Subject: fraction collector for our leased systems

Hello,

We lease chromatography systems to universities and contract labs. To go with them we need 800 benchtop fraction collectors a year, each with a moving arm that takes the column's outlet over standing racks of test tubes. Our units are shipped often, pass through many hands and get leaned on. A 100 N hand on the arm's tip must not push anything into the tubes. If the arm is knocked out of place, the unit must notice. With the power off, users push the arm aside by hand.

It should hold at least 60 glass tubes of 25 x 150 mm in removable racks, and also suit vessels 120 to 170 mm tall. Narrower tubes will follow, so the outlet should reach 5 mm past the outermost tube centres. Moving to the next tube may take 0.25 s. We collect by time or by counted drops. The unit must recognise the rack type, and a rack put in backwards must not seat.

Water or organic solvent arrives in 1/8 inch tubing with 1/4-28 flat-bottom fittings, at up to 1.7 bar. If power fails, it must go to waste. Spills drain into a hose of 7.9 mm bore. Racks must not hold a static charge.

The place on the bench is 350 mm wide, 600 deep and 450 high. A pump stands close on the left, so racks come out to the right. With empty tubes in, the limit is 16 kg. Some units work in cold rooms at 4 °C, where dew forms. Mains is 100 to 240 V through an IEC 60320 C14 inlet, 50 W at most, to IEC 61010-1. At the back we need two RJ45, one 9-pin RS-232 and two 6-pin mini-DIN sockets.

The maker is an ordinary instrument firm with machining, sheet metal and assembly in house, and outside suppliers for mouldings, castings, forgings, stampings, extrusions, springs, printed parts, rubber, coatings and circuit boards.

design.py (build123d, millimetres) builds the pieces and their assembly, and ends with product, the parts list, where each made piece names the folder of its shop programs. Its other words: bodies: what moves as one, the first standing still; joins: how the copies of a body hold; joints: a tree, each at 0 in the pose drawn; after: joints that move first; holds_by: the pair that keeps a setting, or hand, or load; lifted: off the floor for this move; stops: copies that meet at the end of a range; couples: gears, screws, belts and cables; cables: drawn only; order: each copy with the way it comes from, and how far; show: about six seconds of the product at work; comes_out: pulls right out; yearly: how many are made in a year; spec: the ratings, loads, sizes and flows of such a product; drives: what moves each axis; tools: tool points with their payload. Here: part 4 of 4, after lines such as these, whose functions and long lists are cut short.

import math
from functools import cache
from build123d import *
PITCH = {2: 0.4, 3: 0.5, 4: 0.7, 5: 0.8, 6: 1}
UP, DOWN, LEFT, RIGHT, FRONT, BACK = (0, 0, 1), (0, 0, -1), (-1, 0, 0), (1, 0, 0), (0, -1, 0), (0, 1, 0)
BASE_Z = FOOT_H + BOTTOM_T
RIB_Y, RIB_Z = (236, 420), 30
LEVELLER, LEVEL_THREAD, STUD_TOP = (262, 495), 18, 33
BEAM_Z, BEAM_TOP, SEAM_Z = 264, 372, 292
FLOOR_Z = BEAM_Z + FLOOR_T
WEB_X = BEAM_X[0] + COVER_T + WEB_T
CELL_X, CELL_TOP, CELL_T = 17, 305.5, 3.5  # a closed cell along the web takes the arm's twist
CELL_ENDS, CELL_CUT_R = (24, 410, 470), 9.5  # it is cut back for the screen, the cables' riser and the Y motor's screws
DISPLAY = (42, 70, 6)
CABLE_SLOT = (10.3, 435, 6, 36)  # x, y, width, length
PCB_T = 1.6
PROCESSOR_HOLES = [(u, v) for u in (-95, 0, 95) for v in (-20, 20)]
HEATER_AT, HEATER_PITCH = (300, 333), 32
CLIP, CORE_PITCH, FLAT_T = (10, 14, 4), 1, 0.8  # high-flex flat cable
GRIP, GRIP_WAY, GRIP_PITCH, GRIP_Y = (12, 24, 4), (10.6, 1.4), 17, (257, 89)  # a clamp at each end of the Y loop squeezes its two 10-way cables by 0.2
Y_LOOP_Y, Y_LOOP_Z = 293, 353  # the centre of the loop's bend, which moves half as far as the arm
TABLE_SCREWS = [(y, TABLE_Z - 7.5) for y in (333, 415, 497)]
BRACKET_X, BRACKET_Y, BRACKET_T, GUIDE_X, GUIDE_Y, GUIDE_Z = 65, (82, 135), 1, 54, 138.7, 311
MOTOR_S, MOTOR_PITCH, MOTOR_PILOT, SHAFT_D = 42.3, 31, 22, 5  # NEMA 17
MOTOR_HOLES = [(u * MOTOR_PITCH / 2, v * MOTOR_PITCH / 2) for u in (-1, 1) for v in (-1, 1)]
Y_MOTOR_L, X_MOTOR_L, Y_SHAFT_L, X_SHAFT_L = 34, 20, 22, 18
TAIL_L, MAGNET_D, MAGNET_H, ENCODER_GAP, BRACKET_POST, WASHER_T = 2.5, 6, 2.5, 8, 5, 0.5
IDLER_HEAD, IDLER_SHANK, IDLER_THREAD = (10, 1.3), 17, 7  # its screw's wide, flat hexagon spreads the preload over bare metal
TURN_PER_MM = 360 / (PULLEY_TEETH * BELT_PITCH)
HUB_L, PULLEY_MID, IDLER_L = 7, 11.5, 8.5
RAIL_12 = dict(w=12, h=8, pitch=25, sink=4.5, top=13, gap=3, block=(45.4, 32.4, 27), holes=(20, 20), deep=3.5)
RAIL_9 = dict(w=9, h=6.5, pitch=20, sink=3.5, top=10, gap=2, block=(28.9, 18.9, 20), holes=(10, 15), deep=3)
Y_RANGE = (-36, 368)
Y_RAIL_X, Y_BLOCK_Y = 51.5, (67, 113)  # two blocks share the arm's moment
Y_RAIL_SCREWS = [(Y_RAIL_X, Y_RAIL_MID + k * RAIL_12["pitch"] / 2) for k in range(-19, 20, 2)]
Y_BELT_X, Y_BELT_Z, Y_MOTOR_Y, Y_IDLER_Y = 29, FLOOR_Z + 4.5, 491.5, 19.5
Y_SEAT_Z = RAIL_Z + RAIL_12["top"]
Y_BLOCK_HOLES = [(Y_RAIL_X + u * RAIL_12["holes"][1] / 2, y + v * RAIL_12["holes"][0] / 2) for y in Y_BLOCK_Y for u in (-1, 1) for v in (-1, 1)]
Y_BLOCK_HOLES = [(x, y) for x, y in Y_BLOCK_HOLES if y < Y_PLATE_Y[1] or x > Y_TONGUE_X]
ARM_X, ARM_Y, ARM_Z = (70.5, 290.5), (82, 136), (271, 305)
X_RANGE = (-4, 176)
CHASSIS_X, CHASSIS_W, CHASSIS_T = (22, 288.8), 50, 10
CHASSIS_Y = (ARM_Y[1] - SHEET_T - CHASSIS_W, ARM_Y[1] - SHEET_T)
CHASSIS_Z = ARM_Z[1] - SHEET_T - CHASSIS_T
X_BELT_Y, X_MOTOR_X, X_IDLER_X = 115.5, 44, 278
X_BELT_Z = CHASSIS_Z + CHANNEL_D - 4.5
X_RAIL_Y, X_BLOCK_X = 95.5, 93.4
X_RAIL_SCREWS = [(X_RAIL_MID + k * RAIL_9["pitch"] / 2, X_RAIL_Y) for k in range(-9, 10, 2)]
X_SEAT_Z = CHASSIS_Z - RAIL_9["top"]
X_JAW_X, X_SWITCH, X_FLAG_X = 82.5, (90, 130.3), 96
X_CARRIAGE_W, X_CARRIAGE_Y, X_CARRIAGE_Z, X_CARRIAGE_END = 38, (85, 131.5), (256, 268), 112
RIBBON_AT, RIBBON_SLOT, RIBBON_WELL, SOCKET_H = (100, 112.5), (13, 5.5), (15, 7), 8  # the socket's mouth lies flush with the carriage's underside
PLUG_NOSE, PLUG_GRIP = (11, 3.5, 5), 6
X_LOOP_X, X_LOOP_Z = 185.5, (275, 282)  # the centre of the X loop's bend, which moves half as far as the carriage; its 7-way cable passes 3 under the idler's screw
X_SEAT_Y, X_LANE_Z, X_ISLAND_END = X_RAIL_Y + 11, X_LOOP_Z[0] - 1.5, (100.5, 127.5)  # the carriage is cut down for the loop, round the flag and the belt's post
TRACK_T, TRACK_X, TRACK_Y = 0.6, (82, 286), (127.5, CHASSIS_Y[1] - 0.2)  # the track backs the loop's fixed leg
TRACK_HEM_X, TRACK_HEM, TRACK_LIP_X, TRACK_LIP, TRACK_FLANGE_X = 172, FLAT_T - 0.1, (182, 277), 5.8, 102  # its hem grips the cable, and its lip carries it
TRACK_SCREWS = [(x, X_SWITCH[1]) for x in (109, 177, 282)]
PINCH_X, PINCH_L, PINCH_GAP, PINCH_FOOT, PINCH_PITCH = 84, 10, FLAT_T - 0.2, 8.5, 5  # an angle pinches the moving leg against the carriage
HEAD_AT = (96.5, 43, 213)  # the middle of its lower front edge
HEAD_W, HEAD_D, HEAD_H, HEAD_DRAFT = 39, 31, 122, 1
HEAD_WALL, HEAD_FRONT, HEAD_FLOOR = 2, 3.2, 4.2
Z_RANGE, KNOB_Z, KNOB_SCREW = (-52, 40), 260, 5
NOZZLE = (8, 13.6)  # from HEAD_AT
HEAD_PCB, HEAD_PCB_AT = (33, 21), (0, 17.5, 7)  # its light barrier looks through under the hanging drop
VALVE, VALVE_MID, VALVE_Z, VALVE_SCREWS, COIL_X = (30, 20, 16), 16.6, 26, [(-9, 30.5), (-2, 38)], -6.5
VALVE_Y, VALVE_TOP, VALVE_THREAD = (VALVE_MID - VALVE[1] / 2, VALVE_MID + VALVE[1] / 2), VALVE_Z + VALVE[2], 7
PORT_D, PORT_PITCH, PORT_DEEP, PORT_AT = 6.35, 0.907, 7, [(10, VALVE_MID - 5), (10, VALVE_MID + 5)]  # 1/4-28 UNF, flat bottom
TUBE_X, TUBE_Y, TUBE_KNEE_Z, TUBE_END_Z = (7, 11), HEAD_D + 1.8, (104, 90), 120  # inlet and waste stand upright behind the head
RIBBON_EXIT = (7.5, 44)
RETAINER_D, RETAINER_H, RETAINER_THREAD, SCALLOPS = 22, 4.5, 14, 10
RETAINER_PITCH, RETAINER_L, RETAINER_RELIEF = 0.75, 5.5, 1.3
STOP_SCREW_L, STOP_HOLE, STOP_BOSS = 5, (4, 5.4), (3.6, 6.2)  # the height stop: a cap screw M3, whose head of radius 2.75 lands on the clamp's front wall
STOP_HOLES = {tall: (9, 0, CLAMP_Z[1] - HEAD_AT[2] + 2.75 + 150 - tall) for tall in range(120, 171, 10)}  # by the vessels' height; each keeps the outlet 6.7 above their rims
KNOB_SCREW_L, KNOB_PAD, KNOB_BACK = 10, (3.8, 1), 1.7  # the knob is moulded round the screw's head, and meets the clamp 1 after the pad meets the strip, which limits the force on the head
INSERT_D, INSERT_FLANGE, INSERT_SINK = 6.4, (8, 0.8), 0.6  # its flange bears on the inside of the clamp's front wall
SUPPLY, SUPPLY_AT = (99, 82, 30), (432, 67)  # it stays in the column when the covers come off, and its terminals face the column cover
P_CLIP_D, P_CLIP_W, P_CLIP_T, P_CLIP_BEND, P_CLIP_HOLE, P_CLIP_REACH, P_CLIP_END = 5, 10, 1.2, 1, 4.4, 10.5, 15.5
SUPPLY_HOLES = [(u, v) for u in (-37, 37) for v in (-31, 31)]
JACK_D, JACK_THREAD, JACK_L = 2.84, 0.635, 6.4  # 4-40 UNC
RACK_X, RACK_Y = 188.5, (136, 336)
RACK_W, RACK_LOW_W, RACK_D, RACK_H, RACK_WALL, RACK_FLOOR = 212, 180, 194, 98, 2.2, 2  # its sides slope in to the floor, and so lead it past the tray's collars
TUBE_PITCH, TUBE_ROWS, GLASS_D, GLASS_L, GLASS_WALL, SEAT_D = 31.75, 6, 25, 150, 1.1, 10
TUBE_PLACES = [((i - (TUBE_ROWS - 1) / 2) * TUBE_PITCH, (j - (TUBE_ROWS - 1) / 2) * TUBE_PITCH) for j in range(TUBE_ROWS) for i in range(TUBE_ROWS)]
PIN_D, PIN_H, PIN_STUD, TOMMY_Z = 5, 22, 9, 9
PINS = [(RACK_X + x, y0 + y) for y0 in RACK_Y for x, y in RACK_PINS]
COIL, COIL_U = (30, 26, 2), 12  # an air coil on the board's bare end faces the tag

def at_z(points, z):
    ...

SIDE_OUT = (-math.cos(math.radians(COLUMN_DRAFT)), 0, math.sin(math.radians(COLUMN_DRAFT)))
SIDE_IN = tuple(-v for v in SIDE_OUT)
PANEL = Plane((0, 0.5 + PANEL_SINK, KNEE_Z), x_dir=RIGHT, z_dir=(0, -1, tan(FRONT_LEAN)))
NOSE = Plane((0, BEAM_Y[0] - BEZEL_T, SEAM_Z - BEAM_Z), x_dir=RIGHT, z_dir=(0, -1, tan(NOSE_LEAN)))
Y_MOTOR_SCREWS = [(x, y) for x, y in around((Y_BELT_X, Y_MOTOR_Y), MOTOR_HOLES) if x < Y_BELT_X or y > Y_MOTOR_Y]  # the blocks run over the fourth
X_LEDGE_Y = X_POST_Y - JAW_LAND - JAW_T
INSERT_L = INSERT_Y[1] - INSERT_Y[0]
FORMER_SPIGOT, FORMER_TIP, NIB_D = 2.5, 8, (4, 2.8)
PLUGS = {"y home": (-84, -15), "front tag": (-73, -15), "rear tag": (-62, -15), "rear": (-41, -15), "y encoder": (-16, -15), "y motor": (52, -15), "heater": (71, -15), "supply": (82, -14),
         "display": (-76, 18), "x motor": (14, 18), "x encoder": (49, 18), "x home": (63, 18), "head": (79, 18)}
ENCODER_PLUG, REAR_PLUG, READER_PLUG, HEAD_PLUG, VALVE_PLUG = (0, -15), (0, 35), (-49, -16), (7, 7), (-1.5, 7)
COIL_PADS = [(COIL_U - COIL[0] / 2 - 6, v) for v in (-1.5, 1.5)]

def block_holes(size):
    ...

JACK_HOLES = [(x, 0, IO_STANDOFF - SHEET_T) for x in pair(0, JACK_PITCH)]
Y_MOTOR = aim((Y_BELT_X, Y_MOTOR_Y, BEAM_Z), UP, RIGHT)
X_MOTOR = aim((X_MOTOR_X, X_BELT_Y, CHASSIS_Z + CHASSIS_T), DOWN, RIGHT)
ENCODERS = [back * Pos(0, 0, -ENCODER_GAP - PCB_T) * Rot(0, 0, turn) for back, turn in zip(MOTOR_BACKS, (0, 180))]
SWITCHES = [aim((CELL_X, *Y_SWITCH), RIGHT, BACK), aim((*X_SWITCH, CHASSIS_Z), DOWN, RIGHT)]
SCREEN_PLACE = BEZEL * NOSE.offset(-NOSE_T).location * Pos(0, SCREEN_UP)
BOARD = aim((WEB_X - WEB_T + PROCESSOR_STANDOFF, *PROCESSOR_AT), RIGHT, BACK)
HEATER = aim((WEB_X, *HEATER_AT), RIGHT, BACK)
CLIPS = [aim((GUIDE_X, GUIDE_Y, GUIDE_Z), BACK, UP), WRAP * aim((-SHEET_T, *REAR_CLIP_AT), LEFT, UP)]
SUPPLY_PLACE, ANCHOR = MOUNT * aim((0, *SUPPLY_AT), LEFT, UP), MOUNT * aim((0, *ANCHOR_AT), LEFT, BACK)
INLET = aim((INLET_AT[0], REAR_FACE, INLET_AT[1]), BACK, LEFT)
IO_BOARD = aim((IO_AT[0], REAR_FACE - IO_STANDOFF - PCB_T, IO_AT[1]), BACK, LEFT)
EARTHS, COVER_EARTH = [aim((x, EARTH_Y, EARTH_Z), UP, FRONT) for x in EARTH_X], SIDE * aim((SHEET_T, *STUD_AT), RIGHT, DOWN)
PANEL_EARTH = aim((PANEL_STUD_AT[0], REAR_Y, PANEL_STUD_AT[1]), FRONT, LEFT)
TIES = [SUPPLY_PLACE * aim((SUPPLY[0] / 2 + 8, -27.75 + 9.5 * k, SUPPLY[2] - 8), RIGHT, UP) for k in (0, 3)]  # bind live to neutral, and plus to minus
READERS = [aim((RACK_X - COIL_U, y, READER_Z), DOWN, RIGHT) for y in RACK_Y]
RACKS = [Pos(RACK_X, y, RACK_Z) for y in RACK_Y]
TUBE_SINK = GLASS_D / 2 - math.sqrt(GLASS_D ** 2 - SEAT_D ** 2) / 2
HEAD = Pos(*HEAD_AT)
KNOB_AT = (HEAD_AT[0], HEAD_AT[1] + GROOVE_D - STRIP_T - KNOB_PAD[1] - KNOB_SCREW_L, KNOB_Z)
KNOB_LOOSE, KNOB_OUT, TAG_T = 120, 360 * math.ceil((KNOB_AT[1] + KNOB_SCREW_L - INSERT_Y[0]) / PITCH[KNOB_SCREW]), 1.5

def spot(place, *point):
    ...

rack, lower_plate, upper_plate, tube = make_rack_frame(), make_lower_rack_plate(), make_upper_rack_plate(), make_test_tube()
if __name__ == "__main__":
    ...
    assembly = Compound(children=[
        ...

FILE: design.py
        *[place * Pos(*p, RACK_FLOOR - TUBE_SINK) * tube for place in RACKS for p in TUBE_PLACES],  # Test tube
    ])


# ================================ Product ================================
def copies(name, first, last=None):
    """copies("Nut", 3) is Nut-1 to Nut-3; copies("Nut", 3, 4) is Nut-3 and Nut-4."""
    return [f"{name}-{n}" for n in (range(first, last + 1) if last else range(1, first + 1))]


def made(folder, material, finish, **more):
    return {"folder": folder, "material": material, "finish": finish, **more}


def unit(name, material, finish, grams, threads=(), **more):
    return {"bought": name, "material": material, "finish": finish, "grams": grams, **({"threads": list(threads)} if threads else {}), **more}


def thread(mouths, way, d, depth, pitch=None, male=False):
    """Threads that start on a face that looks along way."""
    return [{"male": male, "d": d, "pitch": pitch or PITCH[d], "from": list(p), "to": list(Vector(p) - Vector(way) * depth)} for p in mouths]


def put(what, way=None, travel=30, **more):
    return {"put": [what] if isinstance(what, str) else what, **({"from": list(way), "travel": travel} if way else {}), **more}


def group(name, *steps):
    return {"group": name, "steps": list(steps)}


def cable(d, finish, *run):
    """run: a body's name, then the points that it carries, and so on."""
    through = []
    for item in run:
        if isinstance(item, str):
            body = item
        else:
            through.append([body, list(item)])
    return {"d": d, "finish": finish, "through": through}


def motor_steps(n, axis, back, screws, *more):
    """Cup, magnet, posts and encoder board go on the motor's back."""
    return group(f"{axis} drive", put([f"{axis} motor-1", f"{axis} motor shaft-1"]), put(f"Magnet cup-{n}", back), put(f"Encoder magnet-{n}", back), put(copies("Encoder spacer", 4 * n - 3, 4 * n), back),
                 put(f"Encoder board-{n}", back), put(copies("Encoder screw", *screws), back), *more)


def rack_steps(n):
    return [group(f"earthed plate {n}", put(f"Lower rack plate-{n}"), put(f"Earth post-{n}", DOWN), put(f"Earth post screw-{n}", UP), put(f"Earth spring-{n}", DOWN)),
            group(f"rack {n}", put(f"Rack frame-{n}"), put(f"Rack tag-{n}", UP, 110), put(f"Tag screw-{n}", UP, 110), put(f"@earthed plate {n}", UP, 90), put(f"Upper rack plate-{n}", UP),
                  put(copies("Test tube", len(TUBE_PLACES) * (n - 1) + 1, len(TUBE_PLACES) * n), UP, 120)),
            put(f"@rack {n}", path=[[0, 0, 25], [260, 0, 0]])]


POWDER, PALE, BLACK, STEEL = "#17181c paint", "#c9c6c0 plastic", "#141414 plastic", "stainless steel"
STEPPER_34, STEPPER_20 = "stepper motor NEMA 17 x 34, 0.26 N m, 1.3 A, with rear shaft and tapped rear cap", "stepper motor NEMA 17 x 20, 0.14 N m, 1 A, with rear shaft and tapped rear cap"
GUIDE_12, GUIDE_9 = "profile rail and carriage miniature 12, long, 495 long, two carriages, black chrome", "profile rail and carriage miniature 9, standard, 209 long"
LEVELLING_FOOT = "adjustable foot, M6 stud with nylon locking patch, base 25"
IDLER = "idler pulley GT2, 20 teeth, 6 mm belt, on ball bearings, bore 3"
POWER_SUPPLY = "enclosed power supply 100-240 V to 24 V 2.2 A 50 W, with terminal cover"
RIBBON_CONNECTOR = "keyed connector pair for flat cable, 7 way, barbed panel socket and latching plug"
PADDED_SCREW = "hexagon head thrust screw M5 x 10, stainless, with acetal tip"
SCREWS = {
    "ISO7045 M2x5": ["Flag screw", "Ribbon clamp screw", "Track screw"], "ISO7045 M2x6": ["Switch screw"], "ISO7045 M3x4": ["Bracket screw"], "ISO7045 M3x5": ["Shelf screw"],
    "ISO7045 M3x6": ["Arm cover screw", "Heater screw", "Column cover screw", "Rear panel screw", "Connector board screw", "Board screw", "Encoder screw"],
    "ISO7045 M3x10": ["Root plate screw", "Tie screw"], "ISO7045 M4x8": ["Bottom plate screw", "Earth screw", "Mains clip screw"], "ISO7045 M5x16": ["Foot screw"],
    "ISO7045 M3x8": ["Reader screw", "Panel foot screw", "Cable clamp screw", "Supply plate screw"], "ISO4032 M3": ["Cable clamp nut"],
    "ISO7089 M3": ["X idler washer"], "ISO7089 M4": ["Mains clip washer"], "ISO4762 M3x6": ["Y carriage screw"], "ISO4762 M3x8": ["Y rail screw", "X rail screw"], "ISO4762 M3x10": ["Y motor screw"], "ISO4762 M3x14": ["X motor screw"],
    "ISO4762 M3x30": ["X carriage screw"], "ISO4762 M4x16": ["Arm bolt"], "ISO10642 M5x16": ["Beam screw"], "ISO4026 M3x5": ["Set screw"],
    "TAPPING 2.9x9.5": ["Head screw"], "ISO10511 M3": ["Idler nut", "Inlet nut"], "ISO4032 M4": ["Earth nut"],
    "INSERT M3x4": ["Bezel insert", "Stop insert"], "CLINCH M3": ["Clinch nut"], "CLINCH M4": ["Mains clip nut"], "STANDOFF M3x8": ["Board spacer"], "STANDOFF M3x12": ["Standoff"],
    "STUD M3x8": ["Cable clamp stud"], "STUD M4x10": ["Earth stud"],  # self-clinching, pressed into the bare sheet; the head lies flush and isn't drawn
}
SUNK_SCREWS = {"Belt clamp screw": 8, "Cheek screw": 10, "Bezel screw": 10, "Beam cover screw": 6, "Inlet screw": 10, "Supply screw": 5}
WET_SCREWS = {"Valve screw": 8, "Earth post screw": 6}


def motor_threads(length):
    return thread(at_z(MOTOR_HOLES, 0), UP, 3, 4.5) + thread(at_z(MOTOR_HOLES, -length), DOWN, 3, 7)


def post_threads(d, high, stud, deep, pitch=None):
    return thread([(0, 0, -stud)], DOWN, d, stud, pitch, True) + thread([(0, 0, high)], UP, d, deep, pitch)


def cores(count, pitch):
    return [pitch * (k - (count - 1) / 2) for k in range(count)]


def pad(name, along=0):
    """The way into a plug of the processor board."""
    u, v = PLUGS[name]
    way = [(v - 11, 4), (v - 4, 4)] if v < 0 else [(v, 13), (v, 8)]
    return [spot(BOARD, u + along, w, high) for w, high in way + [(v, PCB_T)]]


def trough(name, y, along=0):
    """In its lane of the trough from y on, and up into its plug."""
    x, high = LANES[name]
    end = pad(name, 1.6 * along)
    return [*[(x + along, at, CELL_TOP + high) for at in (y, *[end[0][1] + math.copysign(way, y - end[0][1]) for way in (14, 8)])], *end]


def riser(y, name, along=0):
    """From the column through the beam's floor and cell into the trough."""
    x, z = CABLE_SLOT[0], CELL_TOP + LANES[name][1]
    return [(x, y + along, BEAM_Z - 14), (x, y + along, FLOOR_Z + 2), (x, y + along, z - 7), (x, y - 7 + along, z), *trough(name, CELL_ENDS[1] - 4, along)]


def reader_run(n, o):
    """From a tag reader under the ribs to the column, and up it."""
    plug = [spot(READERS[n], READER_PLUG[0] + 1.6 * o, READER_PLUG[1], z) for z in (PCB_T, 11)]
    x, y, lane = plug[0][0] - 12 * (1 - n), 420 + 4.5 * n, 33 + 4.5 * n + o
    return plug + [(x, RACK_Y[n] + 40, 26), (x, 400, 25.5), (x - 20, RIB_Y[1] + 5 + o, 25.5), (62, 446 + 4 * n + o, 28), (lane + 3, 450, 46), (lane, 448, 62), (lane, 445, 72), (lane, 435, 77),
                   (lane, 395, 77), (lane, 386, 86), (lane, 386, 130), (lane - 3, 386, 205), (18, 400 + 4.5 * n + o, 230), (11, y - 2 + o, 243), *riser(y, ("front tag", "rear tag")[n], o)]


def terminal(k, up=0):
    """The supply's terminals: live, neutral, earth, minus, plus."""
    return spot(SUPPLY_PLACE, SUPPLY[0] / 2 - 8.5 + up, -32.5 + 9.5 * k, SUPPLY[2] - 10.5 + up / 6)


def tied(n, side):
    """Down through a tie at the supply's terminals."""
    return [spot(TIES[n], 0, 1.15 * side, z) for z in (6, -1)]


def service_loop(side=0):
    """The inlet's leads, in their sleeve, from the boot over a loop to the clip. With them the rear panel can be drawn back 75."""
    way = [(35, 464, 195), (39, 452, 197), (41, 442, 208), (41, 440, 240), (41, 430, 255), (41, 406, 257), (41, 393, 248), (41, 394, 237)]
    return [(x + 1.15 * side, y, z) for x, y, z in way] + [spot(ANCHOR, 0, v, P_CLIP_T + P_CLIP_D / 2 - 1.15 * side) for v in (-9, -5, 5, 7)]


def tag_end(place):
    """The way out of an earth tag's barrel."""
    return [spot(place, 16, 0, 2.2), spot(place, 21, 0, 3.5)]


def rolling(name, layer, lane, along):
    """A core of the two flat cables that roll on the shelf, one inside the other, between the beam's clamp and the arm's."""
    z, off = Y_LOOP_Z + lane + along, FLAT_T / 2 + 0.7 * layer
    x0, x1, start = WEB_X + off, BRACKET_X - BRACKET_T - off, pad(name, 2 * along)[::-1]
    bend = [((x0 + x1) / 2 - (x1 - x0) / 2 * math.cos(math.radians(a)), Y_LOOP_Y + (x1 - x0) / 2 * math.sin(math.radians(a)), z) for a in range(0, 181, 30)]
    return ["frame", *start, (24 - layer, start[0][1] + 7, z), (24 - layer, 234, z), (18, 241 + layer, z), (x0 + 4, 244 + layer, z), (x0 + 0.5, 247.5, z),
            *[(x0, GRIP_Y[0] + y, z) for y in (-6, 0, 6, 20)], *bend, (x1, GRIP_Y[0] + 20, z), "arm", *[(x1, GRIP_Y[1] + y, z) for y in (20, 6, -6)]]


def into_arm(o, high, behind):
    """Back over the bracket under the shelf, down through the clip behind the X motor, and taped along the chassis through the beam's slot."""
    x, y, flat, z = GUIDE_X + o, GUIDE_Y + 2, CHASSIS_Y[1] + FLAT_T / 2 + behind, X_BELT_Z + 0.5 + high
    return [(61, 77, 351 + o), (x - 1, 76, 345), (x - 3, 82, 343), (x - 3, 94, 343), (x, 112, 343), (x, y - 5, 343), (x, y, 338), (x, y, GUIDE_Z + 7), (x, y, GUIDE_Z - 6),
            (x + 2, y - 2, z + 2), (63, flat + 0.3, z), (66, flat, z), (70, flat, z)]

def arm_loop(o):
    """Folded down into the track's hem, in a rolling bend to the clamp on the carriage, and back to the carriage's plug."""
    rear, front, z = TRACK_Y[1] - TRACK_T - TRACK_HEM / 2, X_SEAT_Y + FLAT_T / 2, sum(X_LOOP_Z) / 2 + o
    r, x, back = (rear - front) / 2, ARM_X[0] + 4 + o, X_LEDGE_Y - 1
    bend = [(X_LOOP_X + r * math.sin(math.radians(a)), front + r + r * math.cos(math.radians(a)), z) for a in range(0, 181, 30)]
    turn = [(PINCH_X - PINCH_L / 2 - (back - front) / 2 * math.sin(math.radians(a)), (front + back) / 2 - (back - front) / 2 * math.cos(math.radians(a)), z) for a in range(0, 181, 45)]
    return [(x, CHASSIS_Y[1] + FLAT_T / 2, CHASSIS_Z - 1), (x, rear, 288), (x, rear, z + 2), *[(at, rear, z) for at in (x + 2, TRACK_X[0], TRACK_X[0] + 10, TRACK_HEM_X)], *bend,
            (TRACK_HEM_X, front, z), "carriage", *[(at, front, z) for at in (PINCH_X + PINCH_L, PINCH_X + PINCH_L / 2, PINCH_X)], *turn, (88, back, z), (94, RIBBON_AT[1] + 0.5, z),
            (RIBBON_AT[0] + o - 1, RIBBON_AT[1], z - 0.5), *[(RIBBON_AT[0] + o, RIBBON_AT[1], h) for h in (X_LANE_Z - 1, X_CARRIAGE_Z[0] + SOCKET_H + 1.5)]]


def in_head(*points):
    return [spot(HEAD, *p) for p in points]


MOTOR_COLOURS = ("black", "green", "red", "blue")
LANES = {"front tag": (6.3, 1.5), "rear tag": (11, 1.5), "rear": (6.5, 2.8), "y encoder": (12.5, 3.6), "y motor": (7.5, 4.2), "supply": (9, 6), "heater": (10, 7.8), "y home": (10, 1.8)}
RIBBON_LOOP = [(RIBBON_AT[1], X_CARRIAGE_Z[0] - PLUG_GRIP), (113, 246), (116.5, 239), (110, 230), (96, 226)]  # 80 long: enough for the head at both ends of its slot
RIBBON_END = [(40, 19), (35, 32), (HEAD_D + 3, RIBBON_EXIT[1] - 3), (HEAD_D, RIBBON_EXIT[1]), (HEAD_D - 2.2, RIBBON_EXIT[1]), (27.8, 40), (27.8, 24), (25, 16),
              (HEAD_PCB_AT[1] + HEAD_PLUG[1], HEAD_PCB_AT[2] + PCB_T)]
X_SLIDE = ["X block-1", "X carriage-1", *copies("X carriage screw", 4), "Belt clamp-2", *copies("Belt clamp screw", 3, 4), "Home flag-2", *copies("Flag screw", 3, 4), "Ribbon plug-1",
           "Ribbon clamp-1", *copies("Ribbon clamp screw", 2)]
FIRST_TUBE = RACK_X + TUBE_PLACES[0][0] - HEAD_AT[0] - NOZZLE[0]

product = {
    "name": "Fraction collector",
    "yearly": 800,
    "pieces": {
        "Frame": made("frame", "aluminium A356", POWDER),
        "Bottom plate": made("bottom_plate", "aluminium 5052-H32", "aluminium"),
        "Guide pin": made("guide_pin", "stainless steel 303", STEEL, threads=thread([(0, 0, -PIN_STUD)], DOWN, PIN_D, PIN_STUD, male=True)),
        "Reader pane": made("reader_pane", "PET", BLACK),
        "Name strip": made("name_strip", "PC", "#cfcad2 plastic"),
        "Arm label": made("arm_label", "PC", "white plastic"),
        "Beam": made("beam", "aluminium 6063-T6", POWDER),
        "Beam cover": made("beam_cover", "aluminium 5052-H32", POWDER),
        "Bezel": made("bezel", "ABS", PALE),
        "Column cover": made("column_cover", "steel DC01", POWDER),
        "Rear panel": made("rear_panel", "steel DC01", POWDER),
        "Supply plate": made("supply_plate", "aluminium 5052-H32", "aluminium"),
        "Y carriage": made("y_carriage", "aluminium 6061-T6", "black anodised aluminium"),
        "Arm chassis": made("arm_chassis", "aluminium 6061-T6", "black anodised aluminium"),
        "Arm cover": made("arm_cover", "aluminium 5052-H32", POWDER),
        "Root plate": made("root_plate", "aluminium 5052-H32", POWDER),
        "Belt clamp": made("belt_clamp", "aluminium 6061-T6", "aluminium"),
        "Home flag": made("home_flag", "stainless steel 304", STEEL),
        "Cable bracket": made("cable_bracket", "galvanised steel DX51D", "zinc steel"),
        "Cable shelf": made("cable_shelf", "aluminium 5052-H32", "aluminium"),
        "Cable track": made("cable_track", "steel DC01", "zinc steel"),
        "Ribbon clamp": made("ribbon_clamp", "stainless steel 304", STEEL),
        **{f"{axis} idler screw": made("idler_screw", "steel C45", "zinc steel", threads=thread([(0, 0, -IDLER_SHANK)], DOWN, 3, IDLER_THREAD, male=True)) for axis in "YX"},
        "Magnet cup": made("magnet_cup", "aluminium 6061-T6", "aluminium"),
        "X carriage": made("x_carriage", "aluminium 6061-T6", "black anodised aluminium"),
        "Height clamp": made("height_clamp", "PA6-GF30", BLACK),
        "Tee knob": made("tee_knob", "PA6", BLACK),
        "Outer valve cover": made("outer_valve_cover", "PA6", PALE, threads=thread([(*NOZZLE, 0)], DOWN, RETAINER_THREAD, HEAD_FLOOR + 0.3, RETAINER_PITCH)),
        "Inner valve cover": made("inner_valve_cover", "PA6", PALE),
        "Wear strip": made("wear_strip", "PET", BLACK),
        "Drop former": made("drop_former", "PPS-GF40", "beige plastic"),
        "Sleeve retainer": made("sleeve_retainer", "acetal (POM)", BLACK, threads=thread([(0, 0, RETAINER_L)], UP, RETAINER_THREAD, RETAINER_L - RETAINER_RELIEF, RETAINER_PITCH, True)),
        "Drip tray": made("drip_tray", "PP", PALE),
        "Rack frame": made("rack_frame", "PP (static-dissipative)", BLACK),
        "Lower rack plate": made("lower_rack_plate", "stainless steel 304", STEEL),
        "Upper rack plate": made("upper_rack_plate", "stainless steel 304", STEEL),
        "Earth post": made("earth_post", "stainless steel 303", STEEL),
        "Earth spring": made("earth_spring", "stainless steel 304", STEEL),
        "Processor board": made("processor_board", "FR4", "green plastic"),
        "Connector board": made("connector_board", "FR4", "green plastic"),
        "Encoder board": made("encoder_board", "FR4", "green plastic"),
        "Head board": made("head_board", "FR4", "green plastic"),
        "Tag reader": made("tag_reader", "FR4", "green plastic"),
        "Y motor": unit(STEPPER_34, "steel", "blackened steel", 211, motor_threads(Y_MOTOR_L)),
        "Y motor shaft": unit(STEPPER_34, "steel", STEEL, 9),
        "X motor": unit(STEPPER_20, "steel", "blackened steel", 123, motor_threads(X_MOTOR_L)),
        "X motor shaft": unit(STEPPER_20, "steel", STEEL, 7),
        "Y rail": unit(GUIDE_12, "steel", "blackened steel", 320),
        "Y block": unit(GUIDE_12, "steel", "blackened steel", 54, thread(block_holes(RAIL_12), UP, 3, RAIL_12["deep"])),
        "X rail": unit(GUIDE_9, "steel", STEEL, 79),
        "X block": unit(GUIDE_9, "steel", STEEL, 16, thread(block_holes(RAIL_9), UP, 3, RAIL_9["deep"])),
        "Pulley": unit("timing pulley GT2, 20 teeth, 6 mm belt, bore 5", "aluminium", "aluminium", 6, thread([(8, 0, HUB_L / 2)], RIGHT, 3, 5.5) + thread([(0, -8, HUB_L / 2)], FRONT, 3, 5.5)),
        "Idler wheel": unit(IDLER, "aluminium", "aluminium", 3),
        "Idler sleeve": unit(IDLER, "steel", STEEL, 2),
        "Y belt": unit("timing belt round-tooth 2 mm, 6 wide, endless, 984 long, 492 teeth", "rubber", "black rubber", 8, flexible=True),
        "X belt": unit("timing belt round-tooth 2 mm, 6 wide, endless, 508 long, 254 teeth", "rubber", "black rubber", 4, flexible=True),
        "Home switch": unit("slotted optical switch 5 V, with three leads", "plastic", BLACK, 1),
        "Stop pin": unit("slotted spring pin ISO 8752 3 x 12, heavy duty, 6.32 kN", "spring steel", "oiled spring steel", 0.393, flexible=True),
        "Bumper": unit("rubber tubing 5 x 2.5, 6 long", "rubber", "black rubber", 0.1),  # drawn stretched over its pin
        "Encoder magnet": unit("disc magnet 6 x 2.5, magnetised across its diameter", "steel", STEEL, 0.5),
        "Encoder spacer": unit("hexagon spacer M3, 8 long, stud 6, brass", "brass", "brass", 1.78, post_threads(3, ENCODER_GAP, 6, 6)),
        "Bracket post": unit("hexagon spacer M3, 5 long, stud 6, brass", "brass", "brass", 1.26, post_threads(3, BRACKET_POST, 6, 3.5)),
        "Reader coil": unit("air-cored RFID antenna coil 30 x 26 x 2, 780 uH, 125 kHz, self-bonded", "copper", "copper", 1.8),
        "Rubber foot": unit("rubber foot 25 x 20, screw hole M5, 14 kg", "rubber", "black rubber", 9),
        "Levelling stud": unit(LEVELLING_FOOT, "steel", "zinc steel", 7, thread([(0, 0, STUD_TOP)], UP, 6, STUD_TOP - 11, male=True)),
        "Levelling base": unit(LEVELLING_FOOT, "plastic", BLACK, 2.5),
        "Touch screen": unit("graphic LCD module 64 x 128 with touch panel and backlight, 5 V 0.5 W", "glass", "#6f6cf0 plastic", 35),
        "Heater": unit("self-regulating PTC heater 24 V 10 W", "aluminium", "aluminium", 12),
        "Cable clip": unit("self-adhesive clip for flat cable, 11 wide", "plastic", "white plastic", 1),
        "Cable clamp": unit("screw-on clamp for flat cable 10 wide, nylon, two M3, rounded mouths", "plastic", "white plastic", 1),
        "Y idler washer": unit("large or penny washer ISO7093 M3, 9 x 0.8, zinc steel", "mild steel", "zinc steel", 0.35),
        "Power supply": unit(POWER_SUPPLY, "aluminium", "aluminium", 229, thread(at_z(SUPPLY_HOLES, 0), DOWN, 3, 3.6)),
        "Terminal cover": unit(POWER_SUPPLY, "plastic", "clear", 1),
        "Inlet boot": unit("insulating boot for IEC C14 inlet, soft PVC", "rubber", "black rubber", 8),
        "Mains clip": unit("nylon P-clip 5 mm, 10 wide, M4, black", "pa6", "black plastic", 0.6, flexible=True),
        "Cable tie": unit("cable tie 2.5 x 100, nylon, 80 N", "pa66", "natural white nylon", 0.3, flexible=True),
        "Earth washer": unit("spring lock washer M4, DIN 127 B, 4.1 x 7.6 x 0.9", "spring steel", "zinc steel", 0.2),
        "Mains inlet": unit("IEC appliance inlet C14, 10 A, with fuse, screwed, 4.8 mm tabs", "plastic", BLACK, 18),  # its drawer holds a 5 x 20 fuse, T 1.6 A
        "Earth tag": unit("crimp ring terminal M4, toothed", "copper", "tin", 1),
        "Network socket": unit("RJ45 board socket with magnetics, upright, shielded, with two pegs", "plastic", STEEL, 5),
        "Serial socket": unit("D-sub 9 board socket, female, upright, with 4-40 inserts", "plastic", STEEL, 7, thread(JACK_HOLES, UP, JACK_D, JACK_L, JACK_THREAD)),
        "Jack screw": unit("D-sub jack screw 4-40, hexagon 4.75 x 4.8, stud 6.4", "brass", "nickel", 0.9, post_threads(JACK_D, 4.8, JACK_L, 3.5, JACK_THREAD)),
        "DIN socket": unit("mini-DIN 6 board socket, upright, shielded", "plastic", BLACK, 4),
        "Diverter valve": unit("three-way solenoid valve 24 V 2.6 W, PEEK and FFKM, 1/4-28 ports, 25 psi", "plastic", "beige plastic", 55,
                               thread(at_z(PORT_AT, VALVE_TOP), UP, PORT_D, PORT_DEEP, PORT_PITCH) + thread([(*NOZZLE, VALVE_Z)], DOWN, PORT_D, PORT_DEEP, PORT_PITCH)
                               + thread([(x, VALVE_Y[1], z) for x, z in VALVE_SCREWS], BACK, 3, VALVE_THREAD)),
        "Tube nut": unit("flangeless nut 1/4-28 for 1/8 inch tubing, PEEK", "plastic", "beige plastic", 1, thread([(0, 0, 0)], DOWN, PORT_D, 8, PORT_PITCH, True)),
        "Ferrule": unit("flangeless ferrule for 1/8 inch tubing, ETFE", "plastic", "yellow plastic", 0.1),
        "Inlet tube": unit("PTFE tubing 3.18 x 1.57", "plastic", "white plastic", 1.2, flexible=True),
        "Waste tube": unit("PTFE tubing 3.18 x 1.57", "plastic", "white plastic", 1.1, flexible=True),
        "Former seal": unit("O-ring 2 x 1, FFKM 75", "rubber", "black rubber", 0.015),
        "Knob screw": unit(PADDED_SCREW, "stainless steel", STEEL, 2.8, thread([(0, 0, -KNOB_SCREW_L)], DOWN, KNOB_SCREW, KNOB_SCREW_L, male=True)),
        "Knob pad": unit(PADDED_SCREW, "acetal", "white plastic", 0.02),
        "Knob insert": unit("flanged heat-set insert M5, brass, 5 long, flange 8", "brass", "brass", 0.7, thread([(0, 0, INSERT_FLANGE[1])], UP, KNOB_SCREW, INSERT_L + INSERT_FLANGE[1])),
        "Ribbon plug": unit(RIBBON_CONNECTOR, "plastic", "white plastic", 0.6),
        "Head plug": unit(RIBBON_CONNECTOR, "plastic", BLACK, 0.6),
        "Glass sleeve": unit("glass tube 10 x 8 x 25", "glass", "clear", 1.6),
        "Rack tag": unit("RFID disc tag 20 mm, 125 kHz", "plastic", BLACK, 1),
        "Test tube": unit("test tube 25 x 150", "glass", "clear", 28),
        "Height stop": unit("stainless A2 cap screw ISO 4762 M3x5", "stainless steel", STEEL, 0.8, thread([(0, 0, -STOP_SCREW_L)], DOWN, 3, STOP_SCREW_L, male=True)),
        "Tag screw": unit("stainless A2 tapping screw 2.2 x 6.5", "stainless steel", STEEL, 0.3, thread([(0, 0, -6.5)], DOWN, 2.2, 6.5, -0.8, True)),
        **{name: unit(f"stainless A2 pan head screw ISO 7045 M3x{long}", "stainless steel", STEEL, 0.4 + 0.045 * long, thread([(0, 0, -long)], DOWN, 3, long, male=True))
           for name, long in WET_SCREWS.items()},
        **{name: {"bought": size} for size, names in SCREWS.items() for name in names},
        **{name: unit(f"countersunk screw ISO 7046 M3x{long}", "steel", "blackened steel", 0.2 + 0.045 * long, thread([(0, 0, -long)], DOWN, 3, long - 1.7, male=True)) for name, long in SUNK_SCREWS.items()},
    },
    "bodies": {
        "frame": ["Frame-1"],
        "arm": [*copies("Y block", 2), "Y carriage-1", *copies("Y carriage screw", len(Y_BLOCK_HOLES)), "Belt clamp-1", *copies("Belt clamp screw", 2), "Home flag-1", *copies("Flag screw", 2),
                "Arm chassis-1", *copies("Arm bolt", 2), "X rail-1", *copies("X rail screw", len(X_RAIL_SCREWS)), "X motor-1", *copies("X motor screw", 4), "X idler screw-1", "X idler washer-1", "Idler sleeve-2", "Idler nut-2", "X belt-1",
                *copies("Encoder spacer", 5, 8), "Encoder board-2", *copies("Encoder screw", 5, 6), "Home switch-2", *copies("Switch screw", 3, 4), *copies("Bumper", 3, 4), *copies("Stop pin", 3, 4),
                *copies("Bracket post", 2), *copies("Bracket screw", 2), "Cable bracket-1", "Cable clip-1", "Cable clamp-2", *copies("Cable clamp stud", 2), *copies("Cable clamp nut", 2),
                "Cable track-1", *copies("Track screw", len(TRACK_SCREWS)), "Arm cover-1", "Root plate-1", *copies("Root plate screw", 2), *copies("Arm cover screw", 2), "Arm label-1"],
        "carriage": [*X_SLIDE, "Head plug-1", "Height clamp-1", *copies("Cheek screw", 2), "Tie screw-1", "Knob insert-1"],
        "head": ["Outer valve cover-1", "Inner valve cover-1", "Wear strip-1", *copies("Head screw", 2), "Diverter valve-1", *copies("Valve screw", 2), *copies("Ferrule", 2), *copies("Tube nut", 2),
                 "Inlet tube-1", "Waste tube-1", "Drop former-1", "Former seal-1", "Head board-1", "Glass sleeve-1", "Sleeve retainer-1",
                 *copies("Stop insert", len(STOP_HOLES)), "Height stop-1"],
        "knob": ["Knob screw-1", "Knob pad-1", "Tee knob-1"],
        "leveller": ["Levelling stud-1", "Levelling base-1"],
        "y rotor": ["Y motor shaft-1", "Pulley-1", "Magnet cup-1", "Encoder magnet-1", *copies("Set screw", 2)],
        "x rotor": ["X motor shaft-1", "Pulley-2", "Magnet cup-2", "Encoder magnet-2", *copies("Set screw", 3, 4)],
        "y idler": ["Idler wheel-1"],
        "x idler": ["Idler wheel-2"],
    },
    # The screws and set screws of both drives go in with thread glue.
    "joins": [
        *[[pane, "Frame-1", "glue"] for pane in copies("Reader pane", 2)],
        *[[pin, "Frame-1", "glue"] for pin in copies("Guide pin", len(PINS))],  # screwed in, and locked by its thread sealant
        *[join for n, seat in enumerate(2 * ["Beam-1"] + 2 * ["Arm chassis-1"], 1) for join in ([f"Stop pin-{n}", seat, "press"], [f"Bumper-{n}", f"Stop pin-{n}", "press"])],
        ["Name strip-1", "Frame-1", "glue"], ["Arm label-1", "Arm cover-1", "glue"], ["Touch screen-1", "Bezel-1", "glue"], ["Wear strip-1", "Outer valve cover-1", "glue"],
        *[join for n, axis in ((1, "Y"), (2, "X")) for join in ([f"Magnet cup-{n}", f"{axis} motor shaft-1", "glue"], [f"Encoder magnet-{n}", f"Magnet cup-{n}", "glue"],
                                                                [f"Reader coil-{n}", f"Tag reader-{n}", "glue"])],
        ["Cable clip-1", "Cable bracket-1", "glue"], ["Cable clip-2", "Rear panel-1", "glue"], *[[c, "Cable bracket-1", "press"] for c in copies("Cable clamp stud", 2)],
        ["Earth stud-1", "Column cover-1", "press"], ["Earth stud-2", "Rear panel-1", "press"], ["Inlet boot-1", "Mains inlet-1", "press"],
        ["Ribbon plug-1", "X carriage-1", "press"], ["Tee knob-1", "Knob screw-1", "overmould"],
        ["Inlet tube-1", "Ferrule-1", "crimp"], ["Waste tube-1", "Ferrule-2", "crimp"],  # each nut wedges its ferrule onto the tube
        ["Knob insert-1", "Height clamp-1", "press"], *[[c, "Bezel-1", "press"] for c in copies("Bezel insert", 2)], *[[c, "Outer valve cover-1", "press"] for c in copies("Stop insert", len(STOP_HOLES))],  # knurled, and melted in
        ["Mains clip nut-1", "Supply plate-1", "press"], *[[c, "Rear panel-1", "press"] for c in copies("Standoff", 4) + copies("Clinch nut", 3)],
        *[[c, "Beam-1", "press"] for c in copies("Board spacer", len(PROCESSOR_HOLES))],
        *[[c, "Connector board-1", "solder"] for c in copies("Network socket", 2) + ["Serial socket-1"] + copies("DIN socket", 2)],
        ["Drip tray-1", "Frame-1", "rests"],
        *[join for n in (1, 2) for join in ([f"Rack frame-{n}", "Drip tray-1", "rests"], [f"Lower rack plate-{n}", f"Rack frame-{n}", "snap"], [f"Upper rack plate-{n}", f"Rack frame-{n}", "snap"],
                                            [f"Earth spring-{n}", f"Earth post-{n}", "press"])],
        *[[f"Test tube-{k + 1}", f"Rack frame-{k // len(TUBE_PLACES) + 1}", "rests"] for k in range(2 * len(TUBE_PLACES))],
    ],
    "joints": [
        {"name": "y", "type": "slide", "on": "frame", "moves": "arm", "at": [Y_RAIL_X, sum(Y_BLOCK_Y) / 2, Y_SEAT_Z], "axis": BACK, "range": Y_RANGE},
        {"name": "x", "type": "slide", "on": "arm", "moves": "carriage", "at": [X_BLOCK_X, X_RAIL_Y, X_SEAT_Z], "axis": RIGHT, "range": X_RANGE},
        {"name": "knob", "type": "screw", "on": "carriage", "moves": "knob", "at": KNOB_AT, "axis": FRONT, "pitch": PITCH[KNOB_SCREW], "range": [0, KNOB_OUT], "comes_out": True},
        # The knob must be loose. The stop is set for these tubes; without it, only ahead of them is the head's whole way free
        {"name": "height", "type": "slide", "on": "carriage", "moves": "head", "at": [HEAD_AT[0], HEAD_AT[1] + HEAD_D / 2, KNOB_Z], "axis": UP, "range": [0, Z_RANGE[1]],
         "after": {"knob": KNOB_LOOSE, "y": Y_RANGE[0]}, "holds_by": ["Knob pad-1", "Wear strip-1"]},
        {"name": "level", "type": "screw", "on": "frame", "moves": "leveller", "at": [*LEVELLER, BASE_Z], "axis": UP, "pitch": PITCH[6], "range": [(BASE_Z - STUD_TOP) * 360, (BASE_Z + LEVEL_THREAD - STUD_TOP) * 360],
         "lifted": True, "comes_out": True},
        {"name": "y motor", "type": "hinge", "on": "frame", "moves": "y rotor", "at": [Y_BELT_X, Y_MOTOR_Y, BEAM_Z], "axis": DOWN},
        {"name": "y idler", "type": "hinge", "on": "frame", "moves": "y idler", "at": [Y_BELT_X, Y_IDLER_Y, Y_BELT_Z], "axis": DOWN},
        {"name": "x motor", "type": "hinge", "on": "arm", "moves": "x rotor", "at": [X_MOTOR_X, X_BELT_Y, CHASSIS_Z + CHASSIS_T], "axis": DOWN},
        {"name": "x idler", "type": "hinge", "on": "arm", "moves": "x idler", "at": [X_IDLER_X, X_BELT_Y, X_BELT_Z], "axis": DOWN},
    ],
    "stops": [
        *[{"joint": "y", "at": at, "between": [f"Y block-{n}", f"Bumper-{n}"]} for n, at in enumerate(Y_RANGE, 1)],
        *[{"joint": "x", "at": at, "between": ["X block-1", f"Bumper-{n}"]} for n, at in enumerate(X_RANGE, 3)],
        {"joint": "height", "at": 0, "between": ["Height stop-1", "Height clamp-1"]},
        {"joint": "height", "at": Z_RANGE[1], "between": ["Outer valve cover-1", "Knob screw-1"]},
    ],
    # Each slide is clamped to a straight run of its belt and moves 40 for a turn of the pulley; the belt is drawn standing still
    "couples": [couple for n, axis in ((1, "y"), (2, "x")) for couple in (
        {"follows": f"{axis} motor", "drive": axis, "ratio": TURN_PER_MM, "between": [f"Pulley-{n}", f"Belt clamp-{n}"], "belt": f"{axis.upper()} belt-1"},
        {"follows": f"{axis} idler", "drive": f"{axis} motor", "between": [f"Idler wheel-{n}", f"Pulley-{n}"], "belt": f"{axis.upper()} belt-1"})],
    # Peak: holding torque over the pulley's radius; rated: half of it. A step of 17 in 0.1 s asks about 10 N of Y and 3 N of X.
    "drives": [
        {"joint": "y", "by": ["Y motor-1", "Y motor shaft-1"], "rated": 20, "peak": 40, "speed": 300, "brake": False},
        {"joint": "x", "by": ["X motor-1", "X motor shaft-1"], "rated": 10.5, "peak": 21, "speed": 300, "brake": False},
    ],
    "tools": [{"on": "Sleeve retainer-1", "at": spot(HEAD, *NOZZLE, -RETAINER_H), "payload_kg": 0.05}],
    # Electrics
    # Mains 100-240 V, 1 A: fused inlet -> power supply, under a boot and a terminal cover; live and neutral run in a sleeve over a service loop to a clip on the supply's plate,
    # and are tied together at the terminals.
    # Earth: inlet -> its own screw on the frame's bare land. From three more screws there, one wire each goes to the rear panel, the column cover and the supply,
    # whose minus is bonded to earth. Each tag lies on bare metal under a spring washer. The racks reach earth by their springs and pins.
    # 24 V, 2.2 A, from the supply through F1 (2 A) on the processor board: two stepper drivers (Y 1.3 A a phase, X 1 A; 0.4 A each from the rail), valve 0.11 A, heater 0.42 A.
    # 5 V, 1 A, from the converter on the processor board: controller, touch screen, encoders, home switches, tag readers, connector board.
    # What the moving flat cables carry has fuses of its own, 0.25 A each: F2 for the head's 24 V, F3 for the arm's 5 V.
    # Y motor: driver U3, four cores up the column. X motor: driver U4, four cores of the outer flat cable. Encoders: SPI, by six cores up the column (Y) and the outer flat cable's other six (X).
    # Home switches: inputs, by three cores (Y) and three of the inner flat cable (X). Valve (Q1) and drop counter (24 V): its other seven, and the blue ribbon to the head board.
    # Heater: Q2, two leads. Touch screen and connector board: a ribbon each. Tag readers: a serial line each.
    # Both loops stand on edge, are gripped at both ends, and keep 8 of straight cable or more at each grip over the whole range. Plugs aren't drawn, and two ribbons only by one strand
    # The product has no brakes, fan or stop button: its standby key switches the drivers off.
    "cables": [
        *[cable(2.2, colour, "frame", spot(INLET, -7 * side, 3, -32), *[spot(INLET, -1.3 * side, 3, z) for z in (-37, -42)], *service_loop(side), (32, 404 + 1.15 * side, 203), *tied(0, side), terminal(k, 8), terminal(k))
          for k, side, colour in ((0, -1, "brown plastic"), (1, 1, "blue plastic"))],
        cable(P_CLIP_D, "black plastic", "frame", *service_loop()),
        # The earth wires have more slack than live and neutral.
        cable(2.4, "green plastic", "frame", *tag_end(EARTHS[0]), (13, 478, 88), (22, 491, 112), (24, 479, 140), (15, 478, 170), (14, 462, 190), (16, 452, 204), (28, 456, 208), spot(INLET, 0, 7, -46), spot(INLET, 0, 7, -32)),
        cable(2.4, "green plastic", "frame", *tag_end(EARTHS[1]), (26, 478, 88), (44, 490, 104), (42, 491, 128), (20, 493, 134), (16, 492, 160), (12, 490, 190), (12, 500, 206), *tag_end(PANEL_EARTH)[::-1]),
        cable(2.4, "green plastic", "frame", *tag_end(EARTHS[2]), (36, 478, 88), (38, 482, 120), (36, 485, 152), (26, 485, 152), (28, 485, 112), (18, 484, 100), (9, 486, 112), *tag_end(COVER_EARTH)[::-1]),
        cable(2.4, "green plastic", "frame", *tag_end(EARTHS[3]), (47, 477, 88), (42, 477, 150), (35, 473, 168), (33, 462, 178), (33, 446, 188), (32, 428, 192), terminal(2, 16), terminal(2)),
        cable(1.8, "green plastic", "frame", terminal(2), terminal(2, 9), terminal(2.5, 13), terminal(3, 9), terminal(3)),
        *[cable(1.8, colour, "frame", terminal(k), terminal(k, 8), *tied(1, -o)[::-1], (16, 444 + o, 225), *riser(449, "supply", o)) for k, o, colour in ((3, 1, "black plastic"), (4, -1, "red plastic"))],
        *[cable(1.3, f"{colour} plastic", "frame", spot(Y_MOTOR, 1.5 * o, -MOTOR_S / 2, 3 - Y_MOTOR_L), (27 + 1.5 * o, 460, 233), (17, 444 + o, 238), *riser(441, "y motor", o))
          for o, colour in zip(cores(4, 1.3), MOTOR_COLOURS)],
        cable(2.6, "grey plastic", "frame", spot(ENCODERS[0], *ENCODER_PLUG, PCB_T + 1.5), (28, 462, 224), (16, 438, 230), *riser(434, "y encoder")),
        cable(1, "grey plastic", "frame", spot(IO_BOARD, *REAR_PLUG, -1), (39, 498, 167), (52, 495, 171), *[spot(CLIPS[1], x, 0, 2) for x in (-11, -6, 6, 14)], (52, 490, 213), (42, 472, 214),
              (28, 454, 218), (16, 431, 228),
              *riser(429, "rear")),
        *[cable(1.1, "grey plastic", "frame", *reader_run(n, o)) for n in (0, 1) for o in cores(3, 1.25)],
        *[cable(0.3, "copper", "frame", spot(place, COIL_U - COIL[0] / 2, v, -1), spot(place, u + 1, v, -1), spot(place, u, v, 0)) for place in READERS for u, v in COIL_PADS],
        cable(1.6, "grey plastic", "frame", spot(SWITCHES[0], -9, 0, 1), (18, 21, 299), (14, 17, 305), (10, 21, 308), *trough("y home", 30)),
        *[cable(1.4, "white plastic", "frame", spot(HEATER, 4.5 - HEATER_PITCH / 2, v, 6), spot(HEATER, -HEATER_PITCH * 0.8, v - 3, 8), *trough("heater", HEATER_AT[0] - 48, v / 8)) for v in (-6, 6)],
        cable(1, "grey plastic", "frame", spot(SCREEN_PLACE, 0, -25, -DISPLAY[2] - 2), spot(SCREEN_PLACE, 0, -22, -DISPLAY[2] - 10), (27, 36, 332), (24, 50, 356), *pad("display")),
        *[cable(FLAT_T, f"{colour} plastic", *rolling("x motor", 0, -3, o), (63, 77 - o, 344), (60 + o, 77 - o, 335), (44 + 2 * o, 84, 324), spot(X_MOTOR, 2 * o, MOTOR_S / 2, 3 - X_MOTOR_L))
          for o, colour in zip(cores(4, CORE_PITCH), MOTOR_COLOURS)],
        *[cable(FLAT_T, "grey plastic", *rolling("x encoder", 0, 2, o), (63, 75 - o / 2, 349), (62, 74 - o / 2, 337), (44 + o, 86, 329), spot(ENCODERS[1], ENCODER_PLUG[0] - o, ENCODER_PLUG[1], PCB_T + 1.5))
          for o in cores(6, CORE_PITCH)],
        *[cable(FLAT_T, "grey plastic", *rolling("x home", 1, 3.5, o), *into_arm(3.5 + o, o, 0.7), (74 + o, CHASSIS_Y[1] + 1.1, 293), (75 + o, 133.5, 290), (77, X_SWITCH[1] + o, 291), spot(SWITCHES[1], -9, -o, 1))
          for o in cores(3, CORE_PITCH)],
        *[cable(FLAT_T, "grey plastic", *rolling("head", 1, -1.5, o), *into_arm(o - 1.5, o, 0), *arm_loop(o)) for o in cores(7, CORE_PITCH)],
        *[cable(1.2, "#4a5c9c plastic", "carriage", *[(RIBBON_AT[0] + k + o, y, z) for k, (y, z) in enumerate(RIBBON_LOOP)], "head",
                *in_head(*[(RIBBON_EXIT[0] + o, y, z) for y, z in RIBBON_END])) for o in cores(7, 1.2)],
        *[cable(1, "black plastic", "head", *in_head((COIL_X + u, VALVE_MID, VALVE_TOP + 32), (COIL_X + u - 2, 21, 80), (-16.2, y, 74), (-16.2, y, 45), (-16.2, y, 28), (-15, y, 25), (-6, y, 25),
                                                    *[(VALVE_PLUG[0] + u, HEAD_PCB_AT[1] + VALVE_PLUG[1], HEAD_PCB_AT[2] + PCB_T + z) for z in (11, 1)])) for u, y in ((-0.5, 23.8), (0.5, 25.2))],
    ],
    "order": [
        put("Frame-1"), put(copies("Guide pin", 6), UP), put(copies("Reader pane", 2), UP),
        *[step for n in (1, 2) for step in (group(f"reader {n}", put(f"Tag reader-{n}"), put(f"Reader coil-{n}", UP)), put(f"@reader {n}", DOWN))], put(copies("Reader screw", 4), DOWN),
        put("Bottom plate-1", DOWN), put(copies("Bottom plate screw", 3), DOWN), put(copies("Rubber foot", 3), DOWN), put(copies("Foot screw", 3), DOWN),
        put(["Levelling stud-1", "Levelling base-1"], DOWN),
        put(copies("Earth tag", 4), UP), put(copies("Earth washer", 4), UP), put(copies("Earth screw", 4), UP), put("Name strip-1", PANEL.z_dir),

        group("beam", put("Beam-1"), put(copies("Board spacer", len(PROCESSOR_HOLES)), LEFT)), put("@beam", UP), put(copies("Beam screw", 4), UP, 130),
        put(["Y rail-1", *copies("Y block", 2)], UP, 110), put(["Y rail screw-1", *copies("Y rail screw", 6, len(Y_RAIL_SCREWS))], UP, 120),
        put(copies("Y rail screw", 2, 5), UP, 120, aside={copy: [0, 110, 0] for copy in copies("Y block", 2)}),
        put(copies("Stop pin", 2), UP, 110), put(copies("Bumper", 2), UP, 110), put("Home switch-1", RIGHT, 60), put(copies("Switch screw", 2), RIGHT, 60),
        motor_steps(1, "Y", DOWN, (1, 4)), put("@Y drive", path=[[0, 0, -26], [0, 80, 0]]), put(copies("Y motor screw", len(Y_MOTOR_SCREWS)), UP, 110),
        put("Pulley-1", UP, 110), put("Set screw-1", RIGHT, 8), put("Set screw-2", BACK, 40),
        put("Y idler washer-1", UP, 110), put(["Idler sleeve-1", "Idler wheel-1"], UP, 110), put("Y idler screw-1", DOWN), put("Idler nut-1", UP, 110),
        # Each belt is clamped to its carriage on the bench, and looped over its wheels once the carriage is on.
        group("y carriage", put("Y carriage-1"), put("Belt clamp-1", DOWN), put(copies("Belt clamp screw", 2), LEFT), put("Home flag-1", LEFT), put("Flag screw-1", LEFT), put("Flag screw-2", LEFT)),
        put("@y carriage", UP, 110), put(copies("Y carriage screw", len(Y_BLOCK_HOLES)), UP, 110), put("Y belt-1", in_place="wound"),
        put("Processor board-1", RIGHT, 80), put(copies("Board screw", len(PROCESSOR_HOLES)), RIGHT, 80),
        put("Heater-1", RIGHT, 80), put(copies("Heater screw", 2), RIGHT, 80), put("Cable shelf-1", RIGHT, 80), put(copies("Shelf screw", len(TABLE_SCREWS)), RIGHT, 80),
        put("Cable clamp-1", RIGHT, 80), put(copies("Cable clamp screw", 2), RIGHT, 80),

        motor_steps(2, "X", UP, (5, 6), put(copies("Bracket post", 2), UP)),

        group("x carriage", put("X carriage-1"), put("Belt clamp-2", UP), put(copies("Belt clamp screw", 3, 4), BACK), put("Home flag-2", UP), put("Flag screw-3", UP), put("Flag screw-4", UP),
              put("Ribbon plug-1", UP, 50), put("Ribbon clamp-1", UP), put(copies("Ribbon clamp screw", 2), UP)),
        group("arm", put("Arm chassis-1"), put("@X drive", UP, 40), put(copies("X motor screw", 4), DOWN), put("Pulley-2", DOWN), put("Set screw-3", RIGHT, 260), put("Set screw-4", FRONT, 40),
              put("X idler washer-1", DOWN), put(["Idler sleeve-2", "Idler wheel-2"], DOWN), put("X idler screw-1", UP), put("Idler nut-2", DOWN),
              put(["X rail-1", "X block-1"], DOWN), put(copies("X rail screw", 3, len(X_RAIL_SCREWS)), DOWN), put(copies("X rail screw", 2), DOWN, aside={"X block-1": [40, 0, 0]}),
              put(copies("Stop pin", 3, 4), DOWN), put(copies("Bumper", 3, 4), DOWN), put("@x carriage", DOWN, 50), put(copies("X carriage screw", 4), DOWN, 40),
              *[put(what, DOWN, aside={copy: [60, 0, 0] for copy in X_SLIDE}) for what in ("Home switch-2", copies("Switch screw", 3, 4))], put("X belt-1", in_place="wound"),
              put("Cable track-1", BACK), put(copies("Track screw", len(TRACK_SCREWS)), DOWN, 45, aside={copy: [40, 0, 0] for copy in X_SLIDE})),
        put("@arm", UP, 120), put(copies("Arm bolt", 2), UP, 90),
        group("bracket", put("Cable bracket-1"), put(copies("Cable clamp stud", 2), RIGHT), put("Cable clip-1", BACK)), put("@bracket", UP, 70), put(copies("Bracket screw", 2), UP, 40),
        put("Cable clamp-2", path=[[-10, 0, 0], [0, 0, 40]]), put(copies("Cable clamp nut", 2), LEFT, 15),
        put("Arm cover-1", UP, 50), put("Root plate-1", BACK), put(copies("Root plate screw", 2) + copies("Arm cover screw", 2), BACK),
        put("Arm label-1", UP), group("clamp", put("Height clamp-1"), put("Knob insert-1", BACK, 12)), put("@clamp", DOWN, 40), put("Cheek screw-1", LEFT, 12), put("Cheek screw-2", RIGHT),
        put("Tie screw-1", DOWN),

        group("supply", put("Supply plate-1"), put("Mains clip nut-1", SIDE_IN), put(["Power supply-1", "Terminal cover-1"], SIDE_OUT, 40), put(copies("Supply screw", 4), SIDE_IN)),
        put("@supply", SIDE_OUT, 60), put(copies("Supply plate screw", 4), SIDE_OUT, 60),
        group("connector board", put("Connector board-1"), put(copies("Network socket", 2) + ["Serial socket-1"] + copies("DIN socket", 2), BACK)),
        group("rear panel", put("Rear panel-1"), put(copies("Standoff", 4), BACK), put(copies("Clinch nut", 2), SIDE_IN, 8), put("Clinch nut-3", LEFT, 80), put("Earth stud-2", BACK), put("Earth tag-6", FRONT),
              put("Earth washer-6", FRONT), put("Earth nut-2", FRONT), put("Mains inlet-1", BACK, 45), put(copies("Inlet screw", 2), BACK), put(copies("Inlet nut", 2), FRONT, 50), put("Cable clip-2", FRONT),
              put("Inlet boot-1", FRONT, 40), put("@connector board", FRONT, 60), put(copies("Connector board screw", 4), FRONT, 50), put(copies("Jack screw", 2), BACK)),
        put("@rear panel", BACK, 70), put(copies("Rear panel screw", 2), BACK), put(copies("Panel foot screw", 2), BACK),
        # The inlet's leads come with the rear panel. They are screwed to the supply and clipped, and the connector board is plugged in, through the column's open side, which is closed last.
        put(copies("Cable tie", 2), in_place="tied"), put("Mains clip-1", SIDE_OUT, 60), put("Mains clip washer-1", SIDE_OUT, 60), put("Mains clip screw-1", SIDE_OUT, 60),
        group("column cover", put("Column cover-1"), put("Earth stud-1", SIDE_OUT), put("Earth tag-5", SIDE_IN), put("Earth washer-5", SIDE_IN), put("Earth nut-1", SIDE_IN)),
        put("@column cover", SIDE_OUT, 50), put(copies("Column cover screw", 4), SIDE_OUT),
        put("Beam cover-1", UP, 120), group("bezel", put("Bezel-1"), put("Bezel insert-1", LEFT), put("Bezel insert-2", RIGHT), put("Touch screen-1", tuple(-NOSE.z_dir))), put("@bezel", FRONT, 60),
        put(["Bezel screw-1", *copies("Beam cover screw", 2)], LEFT), put(copies("Beam cover screw", 3, 4), RIGHT),

        put("Drip tray-1", path=[[0, 0, 25], [260, 0, 0]]), *rack_steps(2), *rack_steps(1),
        group("former", put("Drop former-1"), put("Former seal-1", UP)),
        group("valve", put("Diverter valve-1"), put("@former", DOWN), put(copies("Ferrule", 2), UP, 45), put(copies("Tube nut", 2), UP, 45),
              put("Inner valve cover-1", BACK), put(copies("Valve screw", 2), BACK), put(["Inlet tube-1", "Waste tube-1"], in_place="threaded")),
        group("head", put("Outer valve cover-1"), put(copies("Stop insert", len(STOP_HOLES)), FRONT), put("Height stop-1", FRONT), put("Wear strip-1", FRONT), put("Head board-1", BACK, 40), put("@valve", BACK, 40), put(copies("Head screw", 2), BACK),
              put("Glass sleeve-1", DOWN), put("Sleeve retainer-1", DOWN)),
        put("@head", UP, 170), group("knob", put(["Knob screw-1", "Knob pad-1"]), put("Tee knob-1", FRONT)), put("@knob", FRONT), put("Head plug-1", DOWN, 20),
    ],
    "show": [
        *[{"move": {"x": FIRST_TUBE + column * TUBE_PITCH, "y": rack * (RACK_Y[1] - RACK_Y[0]) + row * TUBE_PITCH}, "seconds": seconds}
          for rack, row, column, seconds in ((0, 0, 1, 0.4), (0, 0, 2, 0.4), (0, 0, 5, 0.6), (0, 1, 5, 0.4), (0, 1, 4, 0.4), (1, 5, 1, 1.3))],
        {"move": {"x": 0, "y": 0}, "seconds": 1.3},
        {"move": {"knob": KNOB_LOOSE}, "seconds": 0.3}, {"move": {"height": Z_RANGE[1]}, "seconds": 0.6}, {"move": {"height": 0}, "seconds": 0.6}, {"move": {"knob": 0}, "seconds": 0.3},
    ],
    "spec": {"size": [311, 533, None], "grams": 13900, "volts": 230, "watts": 50, "hot": {"Heater-1": 40},  # the heater only keeps dew off the boards
             "loads": [{"on": "Arm chassis-1", "newtons": 100, "way": DOWN, "at": [CHASSIS_X[1] - 5, X_BELT_Y, CHASSIS_Z + CHASSIS_T]}],  # a hand on the arm's tip
             "flows": [{"of": "water", "bar": 1.7, "bore": 1.2, "in": spot(HEAD, TUBE_X[0], TUBE_Y, TUBE_END_Z - 1), "out": spot(HEAD, *NOZZLE, VALVE_Z - FORMER_TIP + 1)}]},
}
